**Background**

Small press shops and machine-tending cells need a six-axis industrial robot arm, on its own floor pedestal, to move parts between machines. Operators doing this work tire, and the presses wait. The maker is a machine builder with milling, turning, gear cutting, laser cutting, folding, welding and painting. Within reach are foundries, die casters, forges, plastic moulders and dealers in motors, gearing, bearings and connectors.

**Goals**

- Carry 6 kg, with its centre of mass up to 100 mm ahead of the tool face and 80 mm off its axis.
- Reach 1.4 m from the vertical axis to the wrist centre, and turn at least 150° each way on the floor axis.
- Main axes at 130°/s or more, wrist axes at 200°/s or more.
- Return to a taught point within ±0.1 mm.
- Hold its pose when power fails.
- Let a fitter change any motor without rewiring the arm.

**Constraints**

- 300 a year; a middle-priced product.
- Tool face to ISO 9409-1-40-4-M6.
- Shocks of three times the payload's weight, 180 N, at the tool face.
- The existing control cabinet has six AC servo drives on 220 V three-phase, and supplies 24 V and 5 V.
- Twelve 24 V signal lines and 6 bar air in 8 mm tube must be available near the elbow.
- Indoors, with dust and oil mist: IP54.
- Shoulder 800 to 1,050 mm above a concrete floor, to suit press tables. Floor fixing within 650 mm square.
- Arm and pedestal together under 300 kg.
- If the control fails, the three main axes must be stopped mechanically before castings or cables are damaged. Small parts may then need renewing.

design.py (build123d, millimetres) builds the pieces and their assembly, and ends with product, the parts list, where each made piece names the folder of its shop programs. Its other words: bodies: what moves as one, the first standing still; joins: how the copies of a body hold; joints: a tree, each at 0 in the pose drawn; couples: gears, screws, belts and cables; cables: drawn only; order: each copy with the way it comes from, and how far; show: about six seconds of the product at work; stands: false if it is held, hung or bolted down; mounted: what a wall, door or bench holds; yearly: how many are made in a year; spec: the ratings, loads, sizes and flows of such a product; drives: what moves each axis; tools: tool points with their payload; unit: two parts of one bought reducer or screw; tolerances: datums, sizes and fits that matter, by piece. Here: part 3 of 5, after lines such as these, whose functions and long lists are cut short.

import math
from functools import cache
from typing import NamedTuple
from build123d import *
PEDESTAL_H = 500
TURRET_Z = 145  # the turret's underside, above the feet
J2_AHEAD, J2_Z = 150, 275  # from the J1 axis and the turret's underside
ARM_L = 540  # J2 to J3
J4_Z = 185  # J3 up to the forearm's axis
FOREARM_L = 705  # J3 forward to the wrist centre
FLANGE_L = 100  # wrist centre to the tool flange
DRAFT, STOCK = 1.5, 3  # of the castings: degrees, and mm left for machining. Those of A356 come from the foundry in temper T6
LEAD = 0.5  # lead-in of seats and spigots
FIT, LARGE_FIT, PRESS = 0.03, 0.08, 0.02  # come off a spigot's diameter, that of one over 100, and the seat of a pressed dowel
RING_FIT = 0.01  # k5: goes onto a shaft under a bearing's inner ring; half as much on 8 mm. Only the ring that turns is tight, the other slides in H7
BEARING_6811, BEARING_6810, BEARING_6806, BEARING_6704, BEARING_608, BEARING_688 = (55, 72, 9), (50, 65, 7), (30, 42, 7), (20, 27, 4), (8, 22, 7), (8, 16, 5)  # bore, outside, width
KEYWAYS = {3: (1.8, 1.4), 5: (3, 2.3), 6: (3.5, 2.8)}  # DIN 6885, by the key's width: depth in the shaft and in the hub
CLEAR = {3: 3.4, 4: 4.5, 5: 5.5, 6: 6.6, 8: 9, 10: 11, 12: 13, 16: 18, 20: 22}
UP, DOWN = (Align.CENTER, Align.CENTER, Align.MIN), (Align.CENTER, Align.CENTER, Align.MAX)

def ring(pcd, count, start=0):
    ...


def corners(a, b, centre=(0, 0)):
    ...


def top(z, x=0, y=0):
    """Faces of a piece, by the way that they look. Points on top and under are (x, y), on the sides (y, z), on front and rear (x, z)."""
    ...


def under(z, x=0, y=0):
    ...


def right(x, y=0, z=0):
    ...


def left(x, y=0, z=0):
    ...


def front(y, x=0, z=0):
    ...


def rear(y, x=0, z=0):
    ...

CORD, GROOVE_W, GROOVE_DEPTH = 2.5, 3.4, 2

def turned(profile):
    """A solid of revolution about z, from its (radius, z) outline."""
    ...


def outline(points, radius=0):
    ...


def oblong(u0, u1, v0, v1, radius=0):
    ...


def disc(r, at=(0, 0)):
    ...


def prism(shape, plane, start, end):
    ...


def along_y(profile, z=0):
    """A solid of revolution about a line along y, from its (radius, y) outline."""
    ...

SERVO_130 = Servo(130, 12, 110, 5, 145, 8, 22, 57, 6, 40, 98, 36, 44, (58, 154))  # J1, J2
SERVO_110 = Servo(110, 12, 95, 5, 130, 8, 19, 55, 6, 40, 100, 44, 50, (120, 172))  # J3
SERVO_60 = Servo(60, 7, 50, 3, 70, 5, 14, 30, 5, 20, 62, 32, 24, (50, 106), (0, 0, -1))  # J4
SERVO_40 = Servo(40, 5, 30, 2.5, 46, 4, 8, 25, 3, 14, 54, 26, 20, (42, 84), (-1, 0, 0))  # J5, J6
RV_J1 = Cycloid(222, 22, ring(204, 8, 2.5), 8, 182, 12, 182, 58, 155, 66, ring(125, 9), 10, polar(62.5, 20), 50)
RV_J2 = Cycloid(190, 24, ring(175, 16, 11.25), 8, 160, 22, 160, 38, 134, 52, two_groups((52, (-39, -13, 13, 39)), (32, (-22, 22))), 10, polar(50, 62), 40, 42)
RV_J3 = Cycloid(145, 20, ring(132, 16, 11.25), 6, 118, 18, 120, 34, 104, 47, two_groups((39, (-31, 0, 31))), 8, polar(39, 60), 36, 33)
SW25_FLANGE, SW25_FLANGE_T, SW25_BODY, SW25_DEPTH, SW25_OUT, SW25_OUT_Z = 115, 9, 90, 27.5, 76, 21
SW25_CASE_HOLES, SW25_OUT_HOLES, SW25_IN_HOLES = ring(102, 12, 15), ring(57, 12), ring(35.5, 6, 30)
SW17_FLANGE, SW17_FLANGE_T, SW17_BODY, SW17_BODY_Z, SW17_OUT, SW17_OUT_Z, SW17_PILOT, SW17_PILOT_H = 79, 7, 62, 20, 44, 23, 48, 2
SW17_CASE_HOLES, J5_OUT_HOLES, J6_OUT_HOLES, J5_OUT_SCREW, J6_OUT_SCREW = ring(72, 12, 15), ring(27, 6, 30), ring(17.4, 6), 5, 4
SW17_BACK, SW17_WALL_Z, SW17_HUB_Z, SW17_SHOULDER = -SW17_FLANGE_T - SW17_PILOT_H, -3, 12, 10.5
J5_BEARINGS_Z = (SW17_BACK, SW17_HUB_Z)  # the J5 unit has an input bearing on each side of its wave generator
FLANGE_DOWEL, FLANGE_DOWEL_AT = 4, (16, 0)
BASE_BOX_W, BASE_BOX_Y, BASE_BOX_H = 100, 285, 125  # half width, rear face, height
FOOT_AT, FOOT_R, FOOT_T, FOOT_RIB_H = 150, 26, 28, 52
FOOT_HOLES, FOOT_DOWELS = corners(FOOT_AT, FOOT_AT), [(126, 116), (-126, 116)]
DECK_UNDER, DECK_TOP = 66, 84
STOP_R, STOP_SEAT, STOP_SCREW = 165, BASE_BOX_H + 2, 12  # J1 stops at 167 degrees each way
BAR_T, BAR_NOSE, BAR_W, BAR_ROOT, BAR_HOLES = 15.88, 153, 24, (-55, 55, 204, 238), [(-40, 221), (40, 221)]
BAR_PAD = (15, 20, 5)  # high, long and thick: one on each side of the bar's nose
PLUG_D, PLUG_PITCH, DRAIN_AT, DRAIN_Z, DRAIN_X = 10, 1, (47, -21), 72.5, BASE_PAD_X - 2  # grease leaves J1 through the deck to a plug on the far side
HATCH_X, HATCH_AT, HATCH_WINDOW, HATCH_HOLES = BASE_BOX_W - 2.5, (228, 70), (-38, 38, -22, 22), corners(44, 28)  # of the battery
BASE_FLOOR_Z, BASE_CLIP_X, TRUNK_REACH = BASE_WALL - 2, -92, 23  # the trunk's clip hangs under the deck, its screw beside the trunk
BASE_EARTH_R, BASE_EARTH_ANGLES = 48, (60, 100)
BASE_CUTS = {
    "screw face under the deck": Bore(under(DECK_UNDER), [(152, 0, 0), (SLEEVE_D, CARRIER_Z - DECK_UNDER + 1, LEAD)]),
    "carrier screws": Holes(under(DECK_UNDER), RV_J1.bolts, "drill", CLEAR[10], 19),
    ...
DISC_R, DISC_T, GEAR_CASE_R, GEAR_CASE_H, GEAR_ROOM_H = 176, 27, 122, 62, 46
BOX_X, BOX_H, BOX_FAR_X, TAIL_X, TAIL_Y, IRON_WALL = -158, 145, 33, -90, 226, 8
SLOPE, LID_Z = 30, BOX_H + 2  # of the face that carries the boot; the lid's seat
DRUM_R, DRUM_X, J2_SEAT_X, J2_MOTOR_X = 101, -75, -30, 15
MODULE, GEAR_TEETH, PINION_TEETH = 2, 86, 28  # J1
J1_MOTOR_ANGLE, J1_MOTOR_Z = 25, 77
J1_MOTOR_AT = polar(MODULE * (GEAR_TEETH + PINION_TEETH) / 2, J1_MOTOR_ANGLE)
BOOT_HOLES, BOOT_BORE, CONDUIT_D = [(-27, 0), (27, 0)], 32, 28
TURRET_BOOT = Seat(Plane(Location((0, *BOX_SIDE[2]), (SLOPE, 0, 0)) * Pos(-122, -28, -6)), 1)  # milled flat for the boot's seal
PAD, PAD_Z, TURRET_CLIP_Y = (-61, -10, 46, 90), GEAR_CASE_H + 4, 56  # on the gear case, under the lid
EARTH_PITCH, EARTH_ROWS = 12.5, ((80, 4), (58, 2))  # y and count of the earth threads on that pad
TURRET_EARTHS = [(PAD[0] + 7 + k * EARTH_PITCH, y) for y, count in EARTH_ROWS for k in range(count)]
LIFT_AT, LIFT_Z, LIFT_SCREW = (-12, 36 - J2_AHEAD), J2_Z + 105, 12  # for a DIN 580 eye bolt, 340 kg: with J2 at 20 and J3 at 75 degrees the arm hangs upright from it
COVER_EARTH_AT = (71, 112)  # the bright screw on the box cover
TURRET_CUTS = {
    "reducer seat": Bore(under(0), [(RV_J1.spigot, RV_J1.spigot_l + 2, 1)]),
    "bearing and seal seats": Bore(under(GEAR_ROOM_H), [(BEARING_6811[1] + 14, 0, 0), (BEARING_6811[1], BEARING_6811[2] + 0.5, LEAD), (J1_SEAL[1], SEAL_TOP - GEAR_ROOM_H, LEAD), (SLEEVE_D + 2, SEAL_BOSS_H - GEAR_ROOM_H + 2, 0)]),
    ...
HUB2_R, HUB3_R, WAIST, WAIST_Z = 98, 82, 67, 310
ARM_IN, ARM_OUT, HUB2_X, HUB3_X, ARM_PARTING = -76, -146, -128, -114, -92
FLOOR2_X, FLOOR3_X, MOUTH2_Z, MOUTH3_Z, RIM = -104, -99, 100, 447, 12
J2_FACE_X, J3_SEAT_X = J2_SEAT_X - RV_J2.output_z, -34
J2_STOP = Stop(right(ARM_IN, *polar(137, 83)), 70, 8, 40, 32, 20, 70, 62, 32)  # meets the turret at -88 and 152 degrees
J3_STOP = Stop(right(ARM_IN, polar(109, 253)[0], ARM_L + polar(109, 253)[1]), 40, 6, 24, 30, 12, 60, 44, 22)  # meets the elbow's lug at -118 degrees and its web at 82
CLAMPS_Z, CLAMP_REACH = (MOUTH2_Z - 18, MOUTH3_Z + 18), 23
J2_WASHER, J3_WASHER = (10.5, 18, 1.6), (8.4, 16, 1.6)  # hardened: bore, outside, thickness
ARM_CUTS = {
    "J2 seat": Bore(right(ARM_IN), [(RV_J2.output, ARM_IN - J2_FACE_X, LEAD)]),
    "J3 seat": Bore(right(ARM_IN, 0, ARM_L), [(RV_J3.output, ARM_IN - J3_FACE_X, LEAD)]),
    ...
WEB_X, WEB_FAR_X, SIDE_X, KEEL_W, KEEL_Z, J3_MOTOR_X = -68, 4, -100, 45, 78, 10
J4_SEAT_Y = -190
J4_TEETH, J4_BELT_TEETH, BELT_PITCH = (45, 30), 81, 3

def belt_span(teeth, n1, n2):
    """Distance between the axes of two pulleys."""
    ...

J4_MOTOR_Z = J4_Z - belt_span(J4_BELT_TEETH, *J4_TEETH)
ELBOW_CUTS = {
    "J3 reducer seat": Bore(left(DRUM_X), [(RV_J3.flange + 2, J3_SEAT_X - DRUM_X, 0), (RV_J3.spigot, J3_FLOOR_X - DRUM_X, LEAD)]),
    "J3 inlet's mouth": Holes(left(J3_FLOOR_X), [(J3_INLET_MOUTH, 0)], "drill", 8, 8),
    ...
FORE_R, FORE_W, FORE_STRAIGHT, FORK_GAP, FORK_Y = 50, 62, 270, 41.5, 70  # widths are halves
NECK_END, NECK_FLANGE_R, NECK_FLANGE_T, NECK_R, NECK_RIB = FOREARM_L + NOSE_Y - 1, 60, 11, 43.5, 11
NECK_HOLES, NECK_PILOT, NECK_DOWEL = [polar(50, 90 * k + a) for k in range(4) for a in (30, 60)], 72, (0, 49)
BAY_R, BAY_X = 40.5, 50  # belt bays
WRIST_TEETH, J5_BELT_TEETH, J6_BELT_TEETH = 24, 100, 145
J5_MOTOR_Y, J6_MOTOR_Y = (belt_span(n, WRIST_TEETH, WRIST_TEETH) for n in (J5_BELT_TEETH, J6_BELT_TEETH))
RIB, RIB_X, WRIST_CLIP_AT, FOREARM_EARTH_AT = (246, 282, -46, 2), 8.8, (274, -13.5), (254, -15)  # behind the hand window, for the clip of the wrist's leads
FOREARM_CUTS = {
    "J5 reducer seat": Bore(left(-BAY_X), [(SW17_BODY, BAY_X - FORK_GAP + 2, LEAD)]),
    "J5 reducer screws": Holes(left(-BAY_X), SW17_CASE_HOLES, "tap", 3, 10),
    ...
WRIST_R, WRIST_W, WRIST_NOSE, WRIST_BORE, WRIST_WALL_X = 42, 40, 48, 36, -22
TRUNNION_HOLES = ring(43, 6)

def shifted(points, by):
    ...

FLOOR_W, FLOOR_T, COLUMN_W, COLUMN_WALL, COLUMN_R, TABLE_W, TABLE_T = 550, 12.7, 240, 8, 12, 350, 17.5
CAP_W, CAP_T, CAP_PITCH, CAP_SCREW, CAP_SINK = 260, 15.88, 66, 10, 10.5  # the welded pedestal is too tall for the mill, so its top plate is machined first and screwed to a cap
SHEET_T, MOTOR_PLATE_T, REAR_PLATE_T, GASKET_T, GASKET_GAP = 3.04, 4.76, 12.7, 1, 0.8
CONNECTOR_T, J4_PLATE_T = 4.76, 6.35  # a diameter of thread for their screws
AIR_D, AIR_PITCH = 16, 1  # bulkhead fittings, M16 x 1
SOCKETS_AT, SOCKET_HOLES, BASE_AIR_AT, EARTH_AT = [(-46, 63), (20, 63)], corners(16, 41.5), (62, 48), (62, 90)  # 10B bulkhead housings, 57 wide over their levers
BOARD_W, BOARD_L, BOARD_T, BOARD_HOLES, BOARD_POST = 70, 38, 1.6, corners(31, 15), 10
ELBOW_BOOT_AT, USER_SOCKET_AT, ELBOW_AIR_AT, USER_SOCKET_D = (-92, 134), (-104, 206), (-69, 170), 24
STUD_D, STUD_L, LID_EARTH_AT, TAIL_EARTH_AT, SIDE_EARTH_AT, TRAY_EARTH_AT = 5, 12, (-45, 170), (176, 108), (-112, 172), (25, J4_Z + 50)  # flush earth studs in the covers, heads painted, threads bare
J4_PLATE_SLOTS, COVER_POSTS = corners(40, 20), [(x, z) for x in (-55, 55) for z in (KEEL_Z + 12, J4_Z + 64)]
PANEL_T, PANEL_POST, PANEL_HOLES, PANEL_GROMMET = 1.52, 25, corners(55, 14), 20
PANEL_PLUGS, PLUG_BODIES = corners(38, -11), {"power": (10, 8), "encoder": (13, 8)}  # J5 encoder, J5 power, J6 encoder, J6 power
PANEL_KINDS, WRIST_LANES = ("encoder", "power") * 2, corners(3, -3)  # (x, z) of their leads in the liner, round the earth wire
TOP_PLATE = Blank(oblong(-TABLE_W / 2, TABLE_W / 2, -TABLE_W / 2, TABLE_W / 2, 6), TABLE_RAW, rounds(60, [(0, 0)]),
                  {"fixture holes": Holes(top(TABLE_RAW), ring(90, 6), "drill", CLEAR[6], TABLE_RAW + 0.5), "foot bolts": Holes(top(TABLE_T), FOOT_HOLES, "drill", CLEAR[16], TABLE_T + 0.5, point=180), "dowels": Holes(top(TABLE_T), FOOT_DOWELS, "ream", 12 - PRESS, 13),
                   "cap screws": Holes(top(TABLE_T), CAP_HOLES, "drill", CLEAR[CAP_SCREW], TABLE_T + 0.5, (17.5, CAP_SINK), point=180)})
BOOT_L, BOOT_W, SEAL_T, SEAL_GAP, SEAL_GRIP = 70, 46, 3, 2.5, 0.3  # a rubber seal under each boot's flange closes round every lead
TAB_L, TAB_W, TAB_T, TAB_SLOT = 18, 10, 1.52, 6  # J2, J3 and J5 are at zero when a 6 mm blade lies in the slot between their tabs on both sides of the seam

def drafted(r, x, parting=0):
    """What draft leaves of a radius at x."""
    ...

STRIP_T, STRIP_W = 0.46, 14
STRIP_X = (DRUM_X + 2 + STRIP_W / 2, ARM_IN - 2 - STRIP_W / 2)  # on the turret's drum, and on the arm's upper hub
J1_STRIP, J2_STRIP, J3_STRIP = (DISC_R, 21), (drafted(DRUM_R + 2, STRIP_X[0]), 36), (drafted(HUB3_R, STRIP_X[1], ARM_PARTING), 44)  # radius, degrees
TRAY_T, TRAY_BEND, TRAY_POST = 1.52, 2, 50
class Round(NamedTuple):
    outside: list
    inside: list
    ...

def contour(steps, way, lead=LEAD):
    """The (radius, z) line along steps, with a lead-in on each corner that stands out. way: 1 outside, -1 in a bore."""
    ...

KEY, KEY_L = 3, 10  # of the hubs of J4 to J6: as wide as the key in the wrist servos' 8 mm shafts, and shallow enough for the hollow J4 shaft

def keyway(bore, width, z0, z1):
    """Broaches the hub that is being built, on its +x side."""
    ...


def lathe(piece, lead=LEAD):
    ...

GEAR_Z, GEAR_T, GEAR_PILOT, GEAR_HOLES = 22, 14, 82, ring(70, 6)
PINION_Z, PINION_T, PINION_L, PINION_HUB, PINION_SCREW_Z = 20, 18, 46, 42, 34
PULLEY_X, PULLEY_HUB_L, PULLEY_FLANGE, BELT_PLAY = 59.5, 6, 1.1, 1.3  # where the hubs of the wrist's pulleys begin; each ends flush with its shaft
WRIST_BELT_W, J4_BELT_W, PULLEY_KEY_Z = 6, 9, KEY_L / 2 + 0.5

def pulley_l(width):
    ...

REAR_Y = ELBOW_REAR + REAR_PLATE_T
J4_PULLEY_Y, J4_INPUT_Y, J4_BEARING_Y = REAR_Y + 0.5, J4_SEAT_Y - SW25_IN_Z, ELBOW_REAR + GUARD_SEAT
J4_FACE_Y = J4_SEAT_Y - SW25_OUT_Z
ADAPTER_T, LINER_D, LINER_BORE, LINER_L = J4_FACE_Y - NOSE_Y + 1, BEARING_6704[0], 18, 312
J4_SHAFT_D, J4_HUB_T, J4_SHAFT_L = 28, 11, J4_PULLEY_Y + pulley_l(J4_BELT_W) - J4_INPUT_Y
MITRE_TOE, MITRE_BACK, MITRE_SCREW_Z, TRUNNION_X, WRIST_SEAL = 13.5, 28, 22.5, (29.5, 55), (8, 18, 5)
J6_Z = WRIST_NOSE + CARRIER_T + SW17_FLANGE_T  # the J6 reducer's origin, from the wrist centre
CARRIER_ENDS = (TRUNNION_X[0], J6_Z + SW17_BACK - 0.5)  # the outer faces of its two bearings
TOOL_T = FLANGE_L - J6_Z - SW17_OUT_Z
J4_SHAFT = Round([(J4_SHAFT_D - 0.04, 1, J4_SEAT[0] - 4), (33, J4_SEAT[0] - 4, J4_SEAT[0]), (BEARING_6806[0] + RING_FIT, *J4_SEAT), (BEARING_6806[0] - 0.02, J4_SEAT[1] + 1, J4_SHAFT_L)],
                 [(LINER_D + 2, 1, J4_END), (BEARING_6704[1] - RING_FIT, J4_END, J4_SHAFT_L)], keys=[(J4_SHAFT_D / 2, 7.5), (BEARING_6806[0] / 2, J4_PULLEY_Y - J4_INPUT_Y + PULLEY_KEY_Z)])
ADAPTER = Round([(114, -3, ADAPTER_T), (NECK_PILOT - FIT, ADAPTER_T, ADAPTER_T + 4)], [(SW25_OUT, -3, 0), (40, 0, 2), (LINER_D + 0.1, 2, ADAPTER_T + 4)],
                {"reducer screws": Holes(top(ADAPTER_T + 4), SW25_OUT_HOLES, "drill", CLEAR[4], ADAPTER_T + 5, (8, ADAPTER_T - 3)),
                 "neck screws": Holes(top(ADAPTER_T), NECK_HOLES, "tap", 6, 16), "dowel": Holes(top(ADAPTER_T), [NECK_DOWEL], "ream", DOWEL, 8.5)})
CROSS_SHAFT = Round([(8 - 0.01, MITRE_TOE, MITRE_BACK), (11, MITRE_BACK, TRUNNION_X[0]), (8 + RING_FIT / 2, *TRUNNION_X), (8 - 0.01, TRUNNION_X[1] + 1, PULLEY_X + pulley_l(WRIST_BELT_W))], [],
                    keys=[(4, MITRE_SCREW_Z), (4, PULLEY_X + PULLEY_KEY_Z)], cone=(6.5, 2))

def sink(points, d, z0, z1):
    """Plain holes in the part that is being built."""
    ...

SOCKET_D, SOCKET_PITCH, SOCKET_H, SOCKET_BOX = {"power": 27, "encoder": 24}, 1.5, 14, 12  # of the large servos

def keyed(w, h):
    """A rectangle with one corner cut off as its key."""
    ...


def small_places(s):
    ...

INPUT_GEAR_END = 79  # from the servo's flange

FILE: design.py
def make_sw17_housing(joint):
    """The J6 unit is open at its input side, where the bearing carrier closes it: its wave generator comes loose, and goes in from there."""
    r, pilot, back, hole = (SW17_BODY - FIT) / 2, (SW17_PILOT - FIT) / 2, -SW17_FLANGE_T, (SW17_SHOULDER if joint == "J5" else SW17_OUT - 1) / 2 + 0.3
    with BuildPart() as case:
        add(turned([(hole, SW17_BACK), (pilot - LEAD, SW17_BACK), (pilot, SW17_BACK + LEAD), (pilot, back), (SW17_FLANGE / 2, back), (SW17_FLANGE / 2, -1), (SW17_FLANGE / 2 - 0.5, 0), (r, 0),
                    (r, SW17_BODY_Z - 1), (r - 1, SW17_BODY_Z), (SW17_OUT / 2 + 0.3, SW17_BODY_Z), (SW17_OUT / 2 + 0.3, SW17_WALL_Z), (hole, SW17_WALL_Z)]))
        sink(SW17_CASE_HOLES, CLEAR[3], back, 0)
        if joint == "J5":
            sink([(0, 0)], BEARING_688[1], SW17_BACK, SW17_BACK + BEARING_688[2])
        else:  # heads of the screws that hold its crossed roller bearing
            with Locations(*[(u, v, SW17_BODY_Z) for u, v in ring(55.4, 12)]):
                Cylinder(2, 2, align=UP)
    return case.part


def make_sw17_output(joint):
    r, rim = (SW17_OUT - FIT) / 2, SW17_WALL_Z + 0.5
    with BuildPart() as cup:
        add(turned([(0, SW17_HUB_Z), (r - 0.8, SW17_HUB_Z), (r - 0.8, rim), (r, rim), (r, SW17_OUT_Z - LEAD), (r - LEAD, SW17_OUT_Z), (0, SW17_OUT_Z)]))
        if joint == "J5":
            sink(J5_OUT_HOLES, J5_OUT_SCREW, SW17_OUT_Z - 8, SW17_OUT_Z)
            sink([(0, 0)], BEARING_688[1], SW17_HUB_Z, SW17_HUB_Z + BEARING_688[2] + 0.5)
        else:
            sink(J6_OUT_HOLES, J6_OUT_SCREW, SW17_OUT_Z - 8, SW17_OUT_Z)
            sink([FLANGE_DOWEL_AT], FLANGE_DOWEL - PRESS, SW17_OUT_Z - 5.5, SW17_OUT_Z)
    return cup.part


WAVE_PLUG = (SW17_OUT - 2.3, SW17_WALL_Z + 0.5, SW17_WALL_Z + 7.5)
J5_HUB_Z, J5_SHOULDER_Z, J6_SEAT = BAY_X - PULLEY_X, SW17_BACK + BEARING_688[2], [z - J6_Z for z in CARRIER_ENDS]
J5_INPUT_SHAFT = Round([(8, J5_HUB_Z - pulley_l(WRIST_BELT_W), J5_SHOULDER_Z), (SW17_SHOULDER - 0.5, J5_SHOULDER_Z, WAVE_PLUG[1]), WAVE_PLUG, (SW17_SHOULDER - 0.5, WAVE_PLUG[2], SW17_HUB_Z),
                        (8, SW17_HUB_Z, SW17_HUB_Z + BEARING_688[2])], [], keys=[(4, J5_HUB_Z - PULLEY_KEY_Z)])
J6_INPUT_SHAFT = Round([(8 - 0.01, MITRE_TOE - J6_Z, J6_SEAT[0] - 1), (8 + RING_FIT / 2, *J6_SEAT), (SW17_SHOULDER, J6_SEAT[1], WAVE_PLUG[1]), WAVE_PLUG], [], keys=[(4, MITRE_SCREW_Z - J6_Z)])

def make_j5_input():
    """The wave generator, on a shaft that runs in both of the unit's input bearings."""
    return lathe(J5_INPUT_SHAFT, 0.3)


def make_j6_input():
    """The wave generator, on a shaft whose shoulder stands on the carrier's front bearing."""
    return lathe(J6_INPUT_SHAFT, 0.3)


MITRE_MODULE, MITRE_TEETH, MITRE_FACE, MITRE_HUB = 1.5, 20, 6, 24


def make_mitre_gear():
    """The apex of its pitch cone is the origin; the first tooth and the set screw lie toward +x."""
    m, cone = MITRE_MODULE, MITRE_MODULE * MITRE_TEETH / math.sqrt(2)
    small, base = 1 - MITRE_FACE / cone, cone * math.cos(math.radians(20))
    involute = lambda at: math.tan(math.acos(base / at)) - math.acos(base / at)
    half = lambda h: (cone + h) * ((math.pi * m / 4 - 0.08) / cone + involute(cone) - involute(max(cone + h, base)))
    back = lambda h, k=1: (k * (cone + h) / math.sqrt(2), k * (cone - h) / math.sqrt(2))
    flank_ = [(h, half(h)) for h in (-1.6 * m, -0.8 * m, -0.3 * m, 0.2 * m, 0.6 * m, 0.95 * m)]
    section = flank_ + [(h, -w) for h, w in flank_[::-1]]
    tooth = Solid.make_loft([Wire.make_polygon([(back(h, k)[0], k * w, back(h, k)[1]) for h, w in section]) for k in (0.995, small + 0.005)], ruled=True)
    with BuildPart() as gear:
        add(turned([(4, back(-2.2 * m, small)[1]), back(-2.2 * m, small), back(-1.3 * m, small), back(-1.3 * m), (MITRE_HUB / 2, MITRE_TEETH * m - MITRE_HUB / 2), (MITRE_HUB / 2, MITRE_BACK), (4, MITRE_BACK)]))
        with PolarLocations(0, MITRE_TEETH):
            add(tooth)
        keyway(8, KEY, 0, MITRE_BACK)
        add(prism(disc(2, (0, MITRE_SCREW_Z)), Plane.YZ, 0, 13), mode=Mode.SUBTRACT)
    return gear.part


BELT_LAND, BELT_BACK, PULLEY_SCREW, PULLEY_SCREW_L = 0.381, 0.8, 3, 4  # round teeth of 3 mm pitch
BELT_TOOTH = [(0.35, 1.15), (0.65, 0.94), (0.88, 0.55), (1.1, 0)]


def pitch_r(teeth):
    return teeth * BELT_PITCH / (2 * math.pi)


def belt_z(width):
    """From the end of a pulley's hub to the middle of its belt."""
    return (PULLEY_HUB_L + pulley_l(width)) / 2


class Pulley(NamedTuple):
    """Its key carries the torque, and a set screw on the key keeps it in place. Only the servo's has flanges, so that the belt slips on over the other."""
    teeth: int
    bore: float
    key: float
    width: float
    flanged: bool

    @property
    def hub_r(self):
        return self.bore / 2 + KEYWAYS[self.key][1] + PULLEY_SCREW_L


J4_SHAFT_PULLEY, J4_SERVO_PULLEY = Pulley(J4_TEETH[0], BEARING_6806[0], KEY, J4_BELT_W, False), Pulley(J4_TEETH[1], SERVO_60.shaft, SERVO_60.key, J4_BELT_W, True)
WRIST_PULLEY, WRIST_SERVO_PULLEY = (Pulley(WRIST_TEETH, SERVO_40.shaft, KEY, WRIST_BELT_W, flanged) for flanged in (False, True))


@cache
def make_pulley(p):
    r, length = pitch_r(p.teeth) - BELT_LAND, pulley_l(p.width)
    with BuildPart() as pulley:
        with BuildSketch(Plane.XY.offset(PULLEY_HUB_L)):
            Circle(r)
            with PolarLocations(r, p.teeth):
                SlotOverall(2.6, 2, mode=Mode.SUBTRACT)
        extrude(amount=length - PULLEY_HUB_L)
        Cylinder(p.hub_r, PULLEY_HUB_L, align=UP)
        if p.flanged:
            with Locations((0, 0, PULLEY_HUB_L), (0, 0, length - PULLEY_FLANGE)):
                Cylinder(r + 2, PULLEY_FLANGE, align=UP)
        Hole(p.bore / 2)
        keyway(p.bore, p.key, 0, length)
        add(prism(disc(PULLEY_SCREW / 2, (0, PULLEY_HUB_L / 2)), Plane.YZ, 0, p.hub_r + 1), mode=Mode.SUBTRACT)
    return pulley.part


def belt_point(teeth, n1, n2, s, h):
    """The point s along the belt, clockwise from the top of the first pulley, and h outside the pitch line."""
    r1, r2, span = pitch_r(n1), pitch_r(n2), belt_span(teeth, n1, n2)
    a = math.asin((r1 - r2) / span)
    run, wrap = span * math.cos(a), r2 * (math.pi - 2 * a)
    if s < run:
        return (r1 + h) * math.sin(a) + s * math.cos(a), (r1 + h) * math.cos(a) - s * math.sin(a)
    if s < run + wrap:
        t = math.pi / 2 - a - (s - run) / r2
        return span + (r2 + h) * math.cos(t), (r2 + h) * math.sin(t)
    if s < 2 * run + wrap:
        s -= run + wrap
        return span + (r2 + h) * math.sin(a) - s * math.cos(a), -(r2 + h) * math.cos(a) - s * math.sin(a)
    t = a - math.pi / 2 - (s - 2 * run - wrap) / r1
    return (r1 + h) * math.cos(t), (r1 + h) * math.sin(t)


def pulley_places(teeth, n1, n2):
    """Both pulleys in the belt's coordinates, each with a groove under a tooth."""
    span = belt_span(teeth, n1, n2)
    first, second = (belt_point(teeth, n1, n2, (k + 0.5) * BELT_PITCH, 0) for k in (teeth - 1, math.ceil(span / BELT_PITCH)))
    return Rot(0, 0, math.degrees(math.atan2(first[1], first[0]))), Location((span, 0, 0), (0, 0, math.degrees(math.atan2(second[1], second[0] - span))))


def make_belt(teeth, n1, n2, width):
    half = [(u, -BELT_LAND - depth) for u, depth in BELT_TOOTH]
    inside = [belt_point(teeth, n1, n2, (k + 0.5) * BELT_PITCH + u, h) for k in range(teeth) for u, h in [(-u, h) for u, h in half[::-1]] + half]
    span, r1, r2 = belt_span(teeth, n1, n2), pitch_r(n1) + BELT_BACK, pitch_r(n2) + BELT_BACK
    a = math.asin((r1 - r2) / span)
    p, q = (r1 * math.sin(a), r1 * math.cos(a)), (span + r2 * math.sin(a), r2 * math.cos(a))
    back = Wire([Edge.make_line(p, q), Edge.make_three_point_arc(q, (span + r2, 0), (q[0], -q[1])), Edge.make_line((q[0], -q[1]), (p[0], -p[1])), Edge.make_three_point_arc((p[0], -p[1]), (-r1, 0), p)])
    with BuildPart() as belt:
        extrude(Face(back, [Wire.make_polygon(inside)]).moved(Pos(0, 0, belt_z(width) - width / 2)), amount=width, dir=(0, 0, 1))
    return belt.part


@cache
def make_bearing_ring(size, outer):
    bore, od, width = size
    land, balls, play = bore + 0.32 * (od - bore), bore + 0.68 * (od - bore), 0.1 * outer
    near, far = width / 4 - play / 2, 3 * width / 4 + play / 2
    race = [(land + play, 0, near), (balls + play, near, far), (land + play, far, width)]
    return turned(contour([(od if outer else bore, 0, width)], 1 if outer else -1, 0.2) + contour(race, 1, 0)[::-1])


def make_lip_seal(d, od, w):
    """Its air side lies on z = 0."""
    r, h = d / 2, (od - d) / 2
    case = [(0.93, 0), (1, 0.1), (1, 0.9), (0.93, 1), (0.76, 1), (0.72, 0.95), (0.72, 0.28)]
    lip = [(0.3, 0.28), (0.3, 0.95), (0.23, 0.95), (-0.02, 0.72), (0.2, 0.28), (0.22, 0)]
    return turned([(r + a * h, b * w) for a, b in case] + [(r + a * w, b * w) for a, b in lip])


@cache
def make_o_ring(bore):
    return Torus((bore + CORD) / 2, CORD / 2)


def hexagon(af):
    with BuildSketch() as sketch:
        RegularPolygon(af / 2, 6, major_radius=False)
    return sketch.sketch.face()


CAP_HEADS = {3: (5.5, 2.5), 4: (7, 3), 5: (8.5, 4), 6: (10, 5), 8: (13, 6), 10: (16, 8), 12: (18, 10), 16: (24, 14), 20: (30, 17)}  # ISO 4762: head, key
BUTTON_HEADS = {4: (7.6, 2.2, 2.5), 5: (9.5, 2.75, 3), 6: (10.5, 3.3, 4)}  # ISO 7380: head, height, key


@cache
def make_screw(standard, d, length):
    shank = [(0, -length), (d / 2 - 0.4, -length), (d / 2, 0.4 - length), (d / 2, 0)]
    with BuildPart() as screw:
        if standard == "ISO4762":
            head, key = CAP_HEADS[d]
            add(turned([*shank, (head / 2, 0), (head / 2, 0.9 * d), (head / 2 - 0.1 * d, d), (0, d)]))
            add(prism(hexagon(key), Plane.XY, 0.45 * d, d), mode=Mode.SUBTRACT)
        elif standard == "ISO7380":
            head, high, key = BUTTON_HEADS[d]
            add(turned([*shank, (head / 2, 0), (head / 2, 0.15 * high), (0.42 * head, 0.55 * high), (0.25 * head, high), (0, high)]))
            add(prism(hexagon(key), Plane.XY, 0.4 * high, high), mode=Mode.SUBTRACT)
        else:
            add(turned([*shank, (0, 0)]))
            add(prism(hexagon(d / 2), Plane.XY, -0.4 * length, 0), mode=Mode.SUBTRACT)
    return screw.part


@cache
def make_dowel(d, length):
    return lathe(Round([(d, 0, length)], []))


FOOT_DOWEL_L, FOOT_DOWEL_OUT = 28, 15.2


def make_diamond_dowel():
    """Relieved toward the round dowel, so that it only keeps the base from turning."""
    with BuildPart() as pin:
        add(make_dowel(12, FOOT_DOWEL_L))
        with BuildSketch():
            Rectangle(14, 14)
            add(outline([(4, 0), (0, 8), (-4, 0), (0, -8)]) & disc((12 - FIT) / 2), mode=Mode.SUBTRACT)
        extrude(amount=FOOT_DOWEL_OUT, mode=Mode.SUBTRACT)
    return pin.part


def make_floor_anchor():
    """Down to the floor: its length in the concrete belongs to the building."""
    with BuildPart() as anchor:
        add(turned([(0, -FLOOR_T), (6, -FLOOR_T), (6, 0), (12, 0), (12, 2.5), (0, 2.5)]))
        add(prism(hexagon(18), Plane.XY, 2.5, 10))
    return anchor.part


@cache
def make_washer(bore, od, t):
    return lathe(Round([(od, 0, t)], [(bore, 0, t)]), 0)


def make_grease_plug():
    with BuildPart() as plug:
        add(turned([(0, -8), (4.3, -8), (5, -7.3), (5, -1.5), (4.2, -1.5), (4.2, 0), (7, 0), (7, 2.5), (6.5, 3), (0, 3)]))
        add(prism(hexagon(5), Plane.XY, -2, 3), mode=Mode.SUBTRACT)
    return plug.part


def make_sealing_ring():
    return lathe(Round([(14, 0, 1)], [(PLUG_D + 0.2, 0, 1)]), 0)


def make_stop_pad():
    """Bonded to the side of the stop bar's nose."""
    with BuildPart() as pad:
        Box(*BAR_PAD, align=UP)
    return pad.part


def make_arm_stop_pad(stop):
    """Stretched over the shank of a stop sleeve."""
    return make_washer(stop.shank - 0.6, stop.pad, stop.length - 2)


@cache
def make_stud():
    """Pressed into a sheet until its head is flush with z = 0."""
    return turned([(0, 0), (STUD_D / 2, 0), (STUD_D / 2, STUD_L - 0.6), (STUD_D / 2 - 0.6, STUD_L), (0, STUD_L)])


@cache
def make_post(d, length):
    """A hexagon standoff: a stud below z = 0, a thread at its top."""
    with BuildPart() as post:
        extrude(hexagon(CAP_HEADS[d][0]), amount=length)
        Cylinder(d / 2, 2 * d, align=DOWN)
        sink([(0, 0)], d, length - 2.2 * d, length)
    return post.part


@cache
def make_spacer(d, length):
    """A hexagon standoff, tapped through."""
    with BuildPart() as post:
        extrude(hexagon(CAP_HEADS[d][0]), amount=length)
        Hole(d / 2)
    return post.part


BOOT_T, BOOT_H = 6, 20


def make_boot():
    with BuildPart() as boot:
        with BuildSketch():
            SlotOverall(BOOT_L, BOOT_W)
        extrude(amount=BOOT_T)
        fillet(boot.edges().group_by(Axis.Z)[-1], 2)
        add(turned([(0, BOOT_T), (21, BOOT_T), (20, BOOT_H - 5), (16.5, BOOT_H), (0, BOOT_H)]))
        r = CONDUIT_D / 2
        add(turned([(0, 0), (r + 0.5, 0), (r + 0.5, 3), (r, 4), (r, 5), (r + 0.5, 6), (r + 0.5, BOOT_H), (0, BOOT_H)]), mode=Mode.SUBTRACT)  # its rib holds the sleeve
        add(prism(oblong(-2, 2, -BOOT_W / 2, 0), Plane.XY, 0, 2), mode=Mode.SUBTRACT)  # what runs down the sleeve drains off the seal here
        sink(BOOT_HOLES, CLEAR[5], 0, BOOT_T)
    return boot.part


def make_grommet(hole, wall, leads):
    """Its membrane closes round each lead: (diameter, u, v)."""
    r, middle = hole / 2, -wall / 2
    with BuildPart() as grommet:
        add(turned([(0, middle + 1), (r - 3, middle + 1), (r - 3, 3), (r + 2, 3), (r + 3, 0), (r, 0), (r, -wall), (r + 2, -wall), (r, -wall - 3), (r - 3, -wall - 3), (r - 3, middle - 1), (0, middle - 1)]))
        for d, *at in leads:
            sink([at], d, middle - 1, middle + 1)
    return grommet.part


def make_anchor_grommet():
    """A split block that the panel's hole closes on the wrist's leads."""
    r = PANEL_GROMMET / 2
    with BuildPart() as grommet:
        add(turned([(0, 3), (r + 1, 3), (r + 2, 0), (r, 0), (r, -PANEL_T), (r + 1.5, -PANEL_T), (r, -PANEL_T - 3), (0, -PANEL_T - 3)]))
        sink(WRIST_LANES, 5, -PANEL_T - 3, 3)
        sink([(0, 0)], 2.5, -PANEL_T - 3, 3)
    return grommet.part


@cache
def make_bush(bore):
    """Lines the end of a tube that leads run through."""
    r = bore / 2
    return turned([(r - 1, -6), (r - 0.4, -6), (r + 0.02, -5), (r + 0.02, 0), (r + 0.9, 0), (r + 0.9, 1.5), (r - 0.3, 1.5), (r - 1, 0.5)])


LUG_T, EARTH_WASHER = 1, (5.3, 11, 1.2)  # a conical spring washer locks each lug; it is drawn flat, as tightened


def make_earth_lug():
    with BuildPart() as lug:
        Cylinder(5, LUG_T, align=UP)
        add(prism(oblong(-2.5, 2.5, -14, -3), Plane.XY, 0, LUG_T))
        add(prism(disc(2.5, (0, 2.5)), Plane.XZ, 8, 15))
        Hole(2.65)
    return lug.part


class Clip(NamedTuple):
    """A rubber-lined P-clip, drawn closed: it stands on z = 0, its bundle runs along y, its screw is on +x."""
    d: float
    width: float
    t: float
    liner: float
    screw: float
    reach: float

    @property
    def middle(self):
        return self.d / 2 + self.liner + self.t

    @property
    def legs(self):
        return 2 * self.t


TRUNK_CLIP, WRIST_CLIP = Clip(28, 15, 1, 1.8, 6, TRUNK_REACH), Clip(13, 12, 0.8, 1.5, 5, -WRIST_CLIP_AT[1])  # they squeeze bundles of 29 and 13.5
CONDUIT_CLIP, TURRET_CLIP_POST = TRUNK_CLIP._replace(d=CONDUIT_D, reach=CLAMP_REACH), 25


@cache
def make_clip_band(c):
    with BuildPart() as band:
        with BuildSketch(Plane.XZ):
            with Locations((0, c.middle)):
                Circle(c.middle)
            add(oblong(0, c.reach + c.width / 2, 0, c.legs))
            with Locations((0, c.middle)):
                Circle(c.middle - c.t, mode=Mode.SUBTRACT)
        extrude(amount=c.width / 2, both=True)
        fillet(band.edges().filter_by(Axis.Z).group_by(Axis.X)[-1], 0.4 * c.width)
        sink([(c.reach, 0)], c.screw + 0.4, 0, c.legs)
    return band.part


@cache
def make_clip_liner(c):
    """Its lips lap round the band's edges, and flare away from the bundle."""
    r, band, w, lip = c.d / 2, c.middle - c.t, c.width / 2, 1.2
    half = [(r, w - lip), (r + 0.2 * lip, w), (r + lip, w + lip), (band + 0.7 * c.t, w + lip), (band + 0.7 * c.t, w), (band, w)]
    with BuildPart() as liner:
        add(along_y(half + [(a, -y) for a, y in half[::-1]], c.middle))
    return liner.part


PLUG_OUT, PLUG_IN, PLUG_MATED, PLUG_END = 3, 14, 7, 21  # from the panel's outer face: the lead's end, the mouth, how deep the pair mates, the other lead's end


@cache
def make_panel_plug(kind):
    """It snaps into the panel from outside."""
    w, h = PLUG_BODIES[kind]
    with BuildPart() as plug:
        Box(w + 3, h, PLUG_OUT, align=UP)
        Box(w, h, PLUG_IN, align=DOWN)
        add(prism(outline([(-w / 2 - 0.6, -PANEL_T), (w / 2 + 0.6, -PANEL_T), (w / 2, -PANEL_T - 4), (-w / 2, -PANEL_T - 4)]), Plane.XZ, -1.5, 1.5))  # barbs
        add(prism(plug_nose(kind), Plane.XY, -PLUG_IN, PLUG_MATED - PLUG_IN), mode=Mode.SUBTRACT)
    return plug.part


def plug_nose(kind):
    return keyed(*[side - 2 for side in PLUG_BODIES[kind]])


@cache
def make_harness_plug(kind):
    w, h = PLUG_BODIES[kind]
    with BuildPart() as plug:
        add(prism(plug_nose(kind), Plane.XY, -PLUG_IN, PLUG_MATED - PLUG_IN))
        add(prism(oblong(-w / 2, w / 2, -h / 2, h / 2), Plane.XY, -PLUG_END, -PLUG_IN))
        add(prism(oblong(-2, 2, h / 2, h / 2 + 1.5), Plane.XY, 1 - PLUG_END, 4 - PLUG_IN))  # latch
    return plug.part


BULKHEAD_T, BULKHEAD_H, INSERT_H, PEG_AT, LEVERS_W = 4, 24, 8, (14, 7), 57


def make_bulkhead(male):
    """The power inlet has pins and the signal outlet has sleeves, so neither takes the other's plug."""
    with BuildPart() as housing:
        extrude(oblong(-21.5, 21.5, -46.5, 46.5, 4), amount=BULKHEAD_T)
        extrude(oblong(-21.5, 21.5, -36.5, 36.5, 4), amount=BULKHEAD_H)
        extrude(oblong(-17, 17, -32, 32, 3), amount=-12)  # the insert's terminals
        add(prism(oblong(-17, 17, -32, 32, 3), Plane.XY, BULKHEAD_H, BULKHEAD_H + (-INSERT_H if male else INSERT_H)), mode=Mode.SUBTRACT if male else Mode.ADD)
        for side, end in corners(1, 1):  # two locking levers on the hood's pegs, without their hooks
            cheek = outline([(end * y, z) for y, z in ((7, 9), (24, 9), (42, 24), (42, 30), (22, 36), (7, 36))], 2)
            add(prism(cheek - oblong(end * PEG_AT[0] - 2.6, end * PEG_AT[0] + 2.6, BULKHEAD_H + PEG_AT[1] - 2.6, 40), Plane.YZ, side * 23, side * (LEVERS_W / 2 - 2)))
            add(prism(disc(4, (end * PEG_AT[0], 15)), Plane.YZ, side * 21, side * LEVERS_W / 2))
            add(prism(oblong(end * 40 - 2, end * 40 + 2, 24, 30, 1), Plane.YZ, 0, side * 24))
        sink(SOCKET_HOLES, CLEAR[4], 0, BULKHEAD_T)
    return housing.part


def make_hood(male):
    with BuildPart() as hood:
        extrude(oblong(-21.5, 21.5, -36.5, 36.5, 4), amount=42)
        fillet(hood.edges().group_by(Axis.Z)[-1], 3)
        for end in (1, -1):
            add(prism(disc(2.5, (end * PEG_AT[0], PEG_AT[1])), Plane.YZ, -LEVERS_W / 2, LEVERS_W / 2))
        add(prism(oblong(-17, 17, -32, 32, 3), Plane.XY, 0, INSERT_H if male else -INSERT_H), mode=Mode.SUBTRACT if male else Mode.ADD)
        add(prism(hexagon(30), Plane.XY, 42, 52))  # cable gland
        add(turned([(0, 52), (14, 52), (12, 62), (0, 62)]))
    return hood.part


def make_user_socket():
    with BuildPart() as socket:
        add(turned([(0, -16), (USER_SOCKET_D / 2, -16), (USER_SOCKET_D / 2, 0), (20, 0), (20, 2), (19, 3), (14, 3), (14, 10), (12, 10), (12, 4), (0, 4)]))
        sink(ring(15, 8) + ring(6, 4, 45), 1.6, 0, 4)
    return socket.part


def make_nut(d, across_flats, high):
    with BuildPart() as nut:
        extrude(hexagon(across_flats), amount=high)
        Hole(d / 2)
    return nut.part


AIR_L, AIR_GRIP = 22, 16  # behind the plate; how deep the hose sits in it


def make_air_elbow():
    """A bulkhead elbow with a push-in socket at each end."""
    with BuildPart() as elbow:
        extrude(hexagon(19), amount=5)
        Cylinder(AIR_D / 2, AIR_L, align=DOWN)
        add(turned([(0, 5), (6.5, 5), (6.5, 20), (4.5, 22.5), (0, 22.5)]))
        add(Location((0, 0, 14), (0, 90, 0)) * turned([(0, 0), (6, 0), (6, 9), (7.5, 10), (7.5, 21), (5, 21), (5, 22), (6.5, 22), (6.5, 23.5), (0, 23.5)]))
        sink([(0, 0)], 5.6, -AIR_L, 14)
        sink([(0, 0)], 8, -AIR_L, AIR_GRIP - AIR_L)
        add(prism(disc(4, (0, 14)), Plane.YZ, 0, 24), mode=Mode.SUBTRACT)
    return elbow.part


# ---------------------------------------------------------------- where everything stands
BASE = Pos(0, 0, PEDESTAL_H)
TURRET = BASE * Pos(0, 0, TURRET_Z)
ARM = TURRET * Pos(0, -J2_AHEAD, J2_Z)
ELBOW = ARM * Pos(0, 0, ARM_L)
WRIST = ELBOW * Pos(0, -FOREARM_L, J4_Z)
OVER = Rot(180, 0, 0)


def on(frame, seat, points=((0, 0),), lift=0):
    return [frame * spot for spot in seat.spots(points, lift)]


def at_holes(frame, holes, lift=0):
    """Screws in a group of holes, lift above their face or the floor of their counterbores."""
    return on(frame, holes.face, holes.at, lift - (holes.head[1] if holes.head else 0))


def screwed_to(frame, points, z, over=False):
    return [frame * Pos(u, v, z) * (OVER if over else Location()) for u, v in points]


J1_REDUCER, J2_REDUCER, J3_REDUCER = TURRET * under(0).place(), ARM * left(J2_SEAT_X).place(), ELBOW * left(J3_SEAT_X).place()
J4_REDUCER, J5_REDUCER, J6_REDUCER = ELBOW * front(J4_SEAT_Y, 0, J4_Z).place(), WRIST * right(-BAY_X).place(), WRIST * front(-J6_Z).place()
J1_SERVO = TURRET * Plane((*J1_MOTOR_AT, J1_MOTOR_Z), (-1, 0, 0), (0, 0, -1)).location
J2_SERVO = ARM * Plane((J2_MOTOR_X, 0, 0), (0, -1, 0), (-1, 0, 0)).location
J3_SERVO = ELBOW * Plane((J3_MOTOR_X, 0, 0), (0, 0, -1), (-1, 0, 0)).location
J4_SERVO = ELBOW * Plane((0, REAR_Y, J4_MOTOR_Z), (1, 0, 0), (0, 1, 0)).location * Rot(0, 0, 180)
J5_SERVO = WRIST * left(-BAY_X, J5_MOTOR_Y).place() * Rot(0, 0, -90)
J6_SERVO = WRIST * right(BAY_X, J6_MOTOR_Y).place() * Rot(0, 0, -90)
GEAR = TURRET * Rot(0, 0, J1_MOTOR_ANGLE)
J1_PINION = TURRET * Location((*J1_MOTOR_AT, PINION_Z), (0, 0, J1_MOTOR_ANGLE + 180 / PINION_TEETH))
J4_BELT = ELBOW * Plane((0, J4_PULLEY_Y, J4_Z), (0, 0, -1), (0, 1, 0)).location
J5_BELT, J6_BELT = WRIST * left(-PULLEY_X).place(), WRIST * right(PULLEY_X).place()
J4_PULLEYS = [J4_BELT * p for p in pulley_places(J4_BELT_TEETH, *J4_TEETH)]
J5_PULLEYS = [J5_BELT * p for p in pulley_places(J5_BELT_TEETH, WRIST_TEETH, WRIST_TEETH)]
J6_PULLEYS = [J6_BELT * p for p in pulley_places(J6_BELT_TEETH, WRIST_TEETH, WRIST_TEETH)]
J4_INPUT = J4_PULLEYS[0] * Pos(0, 0, J4_INPUT_Y - J4_PULLEY_Y)
J4_MOTOR_PULLEY = J4_PULLEYS[1] * Pos(0, 0, 2 * belt_z(J4_BELT_W)) * OVER  # hub outward, where a key reaches its screw
J5_INPUT = J5_PULLEYS[0] * Pos(0, 0, J5_HUB_Z) * OVER
CROSS = J6_PULLEYS[0] * Pos(0, 0, -PULLEY_X)
MITRE_PHASE = 180 / MITRE_TEETH - math.degrees(math.atan2(CROSS.x_axis.direction.Z, CROSS.x_axis.direction.Y))
J6_MITRE = WRIST * front(0).place() * Rot(0, 0, MITRE_PHASE)
J6_INPUT = J6_MITRE * Pos(0, 0, J6_Z)
ADAPTER_AT, TOOL = ELBOW * front(J4_FACE_Y, 0, J4_Z).place(), WRIST * front(TOOL_T - FLANGE_L).place()
PLATE_IN, PLATE_Y, HATCH_IN = BASE_BOX_Y + GASKET_GAP, BASE_BOX_Y + GASKET_GAP + CONNECTOR_T, HATCH_X + GASKET_GAP
BOARD = BASE * left(HATCH_IN - BOARD_POST, *HATCH_AT).place()
BOX_IN, TAIL_IN, LID_TOP, SIDE_IN, COVER_X = BOX_X - GASKET_GAP, TAIL_X - GASKET_GAP, LID_Z + GASKET_GAP + SHEET_T, SIDE_X - GASKET_GAP, FORE_W + GASKET_GAP
SIDE_OUT, PANEL_Y, COVER_LIFT, SQUEEZE = SIDE_IN - SHEET_T, REAR_Y + PANEL_POST + PANEL_T, GASKET_GAP + SHEET_T, (GASKET_T - GASKET_GAP) / 2
SERVO_PLUGS = [servo * Plane((0, s.square / 2 + SOCKET_BOX, -z), (1, 0, 0), (0, 1, 0)).location * Rot(0, 0, turn)
               for servo, s, turns in ((J1_SERVO, SERVO_130, (-60, -50)), (J2_SERVO, SERVO_130, (180, 180)), (J3_SERVO, SERVO_110, (180, 180))) for z, turn in zip(s.sockets, turns)]
SMALL_PLUGS = [servo * place for servo, s in ((J4_SERVO, SERVO_60), (J5_SERVO, SERVO_40), (J6_SERVO, SERVO_40)) for place in small_places(s)]  # power and encoder of each
PLUG_PAIRS = on(ELBOW, rear(PANEL_Y, 0, J4_Z), PANEL_PLUGS)
BOOT_SEATS = [TURRET * TURRET_BOOT.place(), ELBOW * left(SIDE_OUT, *ELBOW_BOOT_AT).place() * Rot(0, 0, 180)]  # each with its drain downhill
BOOTS, BOOT_SEALS = ([seat * Pos(0, 0, lift) for seat in BOOT_SEATS] for lift in (SEAL_GAP, (SEAL_GAP - SEAL_T) / 2))
AIR_ELBOWS = [BASE * rear(PLATE_Y, *BASE_AIR_AT).place() * Rot(0, 0, 90), ELBOW * left(SIDE_OUT, *ELBOW_AIR_AT).place() * Rot(0, 0, 35)]
CLAMPS = [ARM * left(x, 0, z).place() * Rot(0, 0, 180) for x, z in zip((FLOOR2_X, FLOOR3_X), CLAMPS_Z)]
TRUNK_CLIPS = [BASE * under(DECK_UNDER, BASE_CLIP_X).place() * Rot(0, 0, 180), TURRET * Location((0, TURRET_CLIP_Y, PAD_Z + TURRET_CLIP_POST), (0, 0, 180))]
FOREARM_CLIP = WRIST * left(RIB_X, WRIST_CLIP_AT[0]).place() * Rot(0, 0, 90)
CABLE_SLEEVE, LINER = BASE * Pos(0, 0, DECK_UNDER), ADAPTER_AT * Pos(0, 0, ADAPTER_T + 4 - LINER_L)
COVER_EARTHS = {  # one wire a lug, each on bare metal: the lug's place inside a cover, and the cover's thickness
    "Connector plate": (BASE * front(PLATE_IN, *EARTH_AT).place(), CONNECTOR_T), "Box cover": (TURRET * right(BOX_IN, *COVER_EARTH_AT).place(), SHEET_T),
    "Tail cover": (TURRET * right(TAIL_IN, *TAIL_EARTH_AT).place(), SHEET_T), "Turret lid": (TURRET * under(LID_TOP - SHEET_T, *LID_EARTH_AT).place() * Rot(0, 0, 180), SHEET_T),
    "Elbow plate": (ELBOW * right(SIDE_IN, *SIDE_EARTH_AT).place() * Rot(0, 0, 90), SHEET_T), "Rear cover": (ELBOW * front(REAR_Y + TRAY_POST, *TRAY_EARTH_AT).place() * Rot(0, 0, -90), TRAY_T)}
LINK_EARTHS = {  # and those on the castings
    "base": [place * Rot(0, 0, 90 - a) for place, a in zip(at_holes(BASE, BASE_CUTS["earth threads"]), BASE_EARTH_ANGLES)],
    "turret": [place * Rot(0, 0, 180 * (y == EARTH_ROWS[0][0])) for place, (_, y) in zip(at_holes(TURRET, TURRET_CUTS["earth threads"]), TURRET_EARTHS)],
    "lower arm": at_holes(ARM, ARM_CUTS["earth thread"]),
    "elbow": [place * Rot(0, 0, 180) for place in at_holes(ELBOW, ELBOW_CUTS["earth threads"])],
    "forearm": [WRIST * left(RIB_X, *FOREARM_EARTH_AT).place() * Rot(0, 0, -90)]}
COVER_LUGS, LINK_LUGS = [lug for lug, _ in COVER_EARTHS.values()], [lug for lugs in LINK_EARTHS.values() for lug in lugs]
EARTH_STUDS, LUG_GRIP = [lug * Pos(0, 0, -wall) for lug, wall in COVER_EARTHS.values()], LUG_T + EARTH_WASHER[2]  # the first two are screws, the others flush studs
BAR_PADS = [BASE * side(way * BAR_W / 2, STOP_R + 3, STOP_SEAT + BAR_T / 2).place() * Rot(0, 0, 90) for side, way in ((right, 1), (left, -1))]
J2_STOP_AT, J3_STOP_AT = (ARM * stop.face.place() for stop in (J2_STOP, J3_STOP))

KEYS = [frame * Pos(r - KEYWAYS[KEY][0], 0, z) for frame, shaft in ((J4_INPUT, J4_SHAFT), (J5_INPUT, J5_INPUT_SHAFT), (CROSS, CROSS_SHAFT), (J6_INPUT, J6_INPUT_SHAFT)) for r, z in shaft.keys]
SHAFT_BEARINGS = [WRIST * seat.place(z) for seat, ends in ((right(0), TRUNNION_X), (front(0), CARRIER_ENDS)) for z in (ends[0], ends[1] - BEARING_608[2])]
J5_BEARINGS = [J5_REDUCER * Pos(0, 0, z) for z in J5_BEARINGS_Z]
LID_LEADS, J1_LEADS, J3_LEADS = [(9, -1, 4), (7, 5, -4)], [(9, -6, -3), (7, 5, 3)], [(8, -3.5, 0), (6, 4, 0)]  # power and encoder, in their grommets


def on_rim(frame, r, x, angle, parting=0):
    """A place on a drafted rim round the x axis: z looks out of the metal, x toward the parting."""
    way = 1 if x < parting else -1
    return frame * Rot(angle - 90, 0, 0) * Location((x, 0, drafted(r, x, parting)), (0, -way * DRAFT, 0)) * Rot(0, 0, 90 - 90 * way)


def strip_at(rim, r, angle):
    """Lays the middle of an axis strip on a place on a rim."""
    return rim * Pos(0, 0, -r) * Rot(0, 0, 90) * OVER * Rot(0, angle / 2, 0) * Pos(0, 0, -r - STRIP_T)


ZERO_TABS = [on_rim(frame, r, x, angle + side * math.degrees((TAB_SLOT + TAB_W) / 2 / r), parting)
             for frame, drum, hub, angle in ((ARM, DRUM_R + 2, HUB2_R, 174), (ELBOW, HUB3_R + 1.5, HUB3_R, 182)) for r, x, parting in ((drum, DRUM_X + 0.5, 0), (hub, ARM_IN - 0.5, ARM_PARTING)) for side in (1, -1)]
ZERO_TABS += [on_rim(WRIST, r, x, 100 + side * math.degrees((TAB_SLOT + TAB_W) / 2 / r)) * Rot(0, 0, turn)  # on top of the wrist and of the fork's far cheek
              for r, x, turn in ((WRIST_R + 1, WRIST_W - 0.5, 0), (FORE_R + 1.6, FORK_GAP + 0.5, 180)) for side in (1, -1)]
STRIPS = [strip_at(TURRET * front(-DISC_R, 0, 15).place() * Rot(0, 0, 90), *J1_STRIP), strip_at(on_rim(ARM, DRUM_R + 2, STRIP_X[0], 138), *J2_STRIP), strip_at(on_rim(ELBOW, HUB3_R, STRIP_X[1], 148, ARM_PARTING), *J3_STRIP)]


def set_screw(frame, shaft, key, z, length):
    """Its tip bears on the key."""
    return frame * Location((shaft / 2 - KEYWAYS[key][0] + key + length, 0, z), (0, 90, 0))


def pulley_screws(pulley, *places):
    return "ISO4026", PULLEY_SCREW, PULLEY_SCREW_L, [set_screw(place, pulley.bore, pulley.key, PULLEY_HUB_L / 2, PULLEY_SCREW_L) for place in places]


# Cap screws are class 12.9, and are set with medium thread locker; earth screws and nuts stay dry, and stand on spring washers.
# Liquid gasket seals the screws of the three cycloidal carriers and of the J5 output, and the dry metal joints of J4, J6 and the rear plate
SCREWS = {  # name: standard, thread, length, places
    "Top plate screw": ("ISO4762", CAP_SCREW, 20, at_holes(BASE * Pos(0, 0, -TABLE_T), TOP_PLATE.drilled["cap screws"])),
    "Foot bolt": ("ISO4762", 16, 80, on(BASE, top(FOOT_T - 2), FOOT_HOLES, 3)),
    "J1 carrier screw": ("ISO4762", 10, 30, at_holes(BASE, BASE_CUTS["carrier screws"])),
    "Sleeve screw": ("ISO4762", 4, 12, at_holes(BASE, BASE_CUTS["sleeve screws"], 5)),
    "Connector plate screw": ("ISO7380", 5, 12, at_holes(BASE, BASE_CUTS["plate screws"], PLATE_Y - BASE_BOX_Y)),
    "Socket screw": ("ISO4762", 4, 8, on(BASE, rear(PLATE_Y), [p for at in SOCKETS_AT for p in shifted(SOCKET_HOLES, at)], BULKHEAD_T)),
    "Plate earth screw": ("ISO7380", 5, 16, [stud * OVER for stud in EARTH_STUDS[:2]]),
    "Casting earth screw": ("ISO4762", 5, 10, [lug * Pos(0, 0, LUG_GRIP) for lug in LINK_LUGS]),
    "Fixture plug": ("ISO4026", 8, 10, at_holes(BASE, BASE_CUTS["fixture holes"])),
    "Base stop screw": ("ISO4762", STOP_SCREW, 30, at_holes(BASE, BASE_CUTS["stop threads"], BAR_T)),
    "Shoulder stop screw": ("ISO4762", J2_STOP.screw, J2_STOP.screw_l, [J2_STOP_AT * Pos(0, 0, J2_STOP.length)]),
    "Arm stop screw": ("ISO4762", J3_STOP.screw, J3_STOP.screw_l, [J3_STOP_AT * Pos(0, 0, J3_STOP.length)]),
    "Hatch screw": ("ISO7380", 4, 10, at_holes(BASE, BASE_CUTS["hatch screws"], COVER_LIFT)),
    "Board screw": ("ISO4762", 3, 6, screwed_to(BOARD, BOARD_HOLES, BOARD_T)),
    "Board post screw": ("ISO4762", 3, 8, screwed_to(BOARD, BOARD_HOLES, -BOARD_POST - SHEET_T, True)),
    "J1 case screw": ("ISO4762", 8, 35, at_holes(TURRET, TURRET_CUTS["reducer screws"], RV_J1.flange_t)),
    "Centre gear screw": ("ISO4762", 5, 20, screwed_to(GEAR, GEAR_HOLES, GEAR_Z + GEAR_T)),
    "Pinion set screw": ("ISO4026", 6, 6, [set_screw(J1_PINION, SERVO_130.shaft, SERVO_130.key, PINION_SCREW_Z, 6)]),
    "Stop pin": ("ISO4762", STOP_SCREW, 16, at_holes(TURRET, TURRET_CUTS["stop pins"])),
    "Lifting thread plug": ("ISO4026", LIFT_SCREW, 12, at_holes(TURRET, TURRET_CUTS["lifting thread"])),
    "J1 servo screw": ("ISO4762", 8, 25, screwed_to(J1_SERVO, SERVO_130.holes, -SERVO_130.flange, True)),
    "J2 servo screw": ("ISO4762", 8, 25, screwed_to(J2_SERVO, SERVO_130.holes, -SERVO_130.flange, True)),
    "J2 case screw": ("ISO4762", 8, 40, at_holes(TURRET, TURRET_CUTS["J2 reducer screws"], RV_J2.flange_t)),
    "J2 input gear screw": ("ISO4762", 6, 35, [J2_SERVO * Pos(0, 0, INPUT_GEAR_END)]),
    "Box cover screw": ("ISO7380", 5, 12, at_holes(TURRET, TURRET_CUTS["cover screws"], COVER_LIFT)),
    "Tail cover screw": ("ISO7380", 5, 12, at_holes(TURRET, TURRET_CUTS["tail cover screws"], COVER_LIFT)),
    "Lid screw": ("ISO7380", 5, 10, at_holes(TURRET, TURRET_CUTS["lid screws"], COVER_LIFT)),
    "Trunk clamp screw": ("ISO7380", TRUNK_CLIP.screw, 10, [clip * Pos(TRUNK_CLIP.reach, 0, TRUNK_CLIP.legs) for clip in TRUNK_CLIPS]),
    "Turret boot screw": ("ISO7380", 5, 16, screwed_to(BOOTS[0], BOOT_HOLES, BOOT_T)),
    "J2 carrier screw": ("ISO4762", 10, 30, at_holes(ARM, ARM_CUTS["J2 screws"], J2_WASHER[2])),
    "J3 carrier screw": ("ISO4762", 8, 30, at_holes(ARM, ARM_CUTS["J3 screws"], J3_WASHER[2])),
    "Clamp screw": ("ISO4762", CONDUIT_CLIP.screw, 12, [clip * Pos(CONDUIT_CLIP.reach, 0, CONDUIT_CLIP.legs) for clip in CLAMPS]),
    "J3 case screw": ("ISO4762", 6, 30, at_holes(ELBOW, ELBOW_CUTS["J3 reducer screws"], RV_J3.flange_t)),
    "J3 servo screw": ("ISO4762", 8, 25, screwed_to(J3_SERVO, SERVO_110.holes, -SERVO_110.flange, True)),
    "J3 input gear screw": ("ISO4762", 6, 35, [J3_SERVO * Pos(0, 0, INPUT_GEAR_END)]),
    "Elbow plate screw": ("ISO7380", 4, 12, at_holes(ELBOW, ELBOW_CUTS["side plate screws"], COVER_LIFT)),
    "Elbow boot screw": ("ISO7380", 5, 20, screwed_to(BOOTS[1], BOOT_HOLES, BOOT_T)),
    "J4 case screw": ("ISO4762", 4, 16, at_holes(ELBOW, ELBOW_CUTS["J4 reducer screws"], SW25_FLANGE_T)),
    "J4 shaft screw": ("ISO4762", 3, 16, screwed_to(J4_INPUT, SW25_IN_HOLES, J4_HUB_T)),
    "Rear plate screw": ("ISO4762", 6, 25, at_holes(ELBOW, ELBOW_CUTS["rear plate screws"], REAR_PLATE_T)),
    "Panel screw": ("ISO7380", 4, 8, on(ELBOW, rear(PANEL_Y, 0, J4_Z), PANEL_HOLES)),
    "J4 servo screw": ("ISO4762", 5, 12, screwed_to(J4_SERVO, SERVO_60.holes, -SERVO_60.flange, True)),
    "J4 plate screw": ("ISO4762", 5, 16, on(ELBOW, rear(REAR_Y, 0, J4_MOTOR_Z), J4_PLATE_SLOTS, J4_PLATE_T)),
    "J4 shaft set screw": pulley_screws(J4_SHAFT_PULLEY, J4_PULLEYS[0]),
    "J4 servo set screw": pulley_screws(J4_SERVO_PULLEY, J4_MOTOR_PULLEY),
    "Rear cover screw": ("ISO7380", 4, 8, on(ELBOW, rear(REAR_Y + TRAY_POST + TRAY_T), COVER_POSTS)),
    "Adapter screw": ("ISO4762", 4, 12, at_holes(ADAPTER_AT, ADAPTER.cuts["reducer screws"])),
    "Neck screw": ("ISO4762", 6, 25, on(WRIST, front(NECK_END - NECK_FLANGE_T), NECK_HOLES)),
    "J5 case screw": ("ISO4762", 3, 14, at_holes(WRIST, FOREARM_CUTS["J5 reducer screws"], SW17_FLANGE_T)),
    "J5 output screw": ("ISO4762", J5_OUT_SCREW, 12, on(WRIST, right(WRIST_WALL_X), J5_OUT_HOLES)),
    "J5 servo screw": ("ISO4762", 4, 10, screwed_to(J5_SERVO, SERVO_40.holes, -SERVO_40.flange, True)),
    "J6 servo screw": ("ISO4762", 4, 10, screwed_to(J6_SERVO, SERVO_40.holes, -SERVO_40.flange, True)),
    "J5 plate screw": ("ISO4762", 4, 12, at_holes(WRIST, FOREARM_CUTS["J5 motor plate screws"], MOTOR_PLATE_T)),
    "J6 plate screw": ("ISO4762", 4, 12, at_holes(WRIST, FOREARM_CUTS["J6 motor plate screws"], MOTOR_PLATE_T)),
    "Pulley set screw": pulley_screws(WRIST_PULLEY, *J5_PULLEYS, *J6_PULLEYS),
    "Mitre set screw": ("ISO4026", 4, 6, [set_screw(place, 8, KEY, MITRE_SCREW_Z, 6) for place in (CROSS, J6_MITRE)]),
    "Wrist clip screw": ("ISO4762", WRIST_CLIP.screw, 10, [FOREARM_CLIP * Pos(WRIST_CLIP.reach, 0, WRIST_CLIP.legs)]),
    "Trunnion screw": ("ISO4762", 3, 20, on(WRIST, right(TRUNNION_X[1]), TRUNNION_HOLES)),
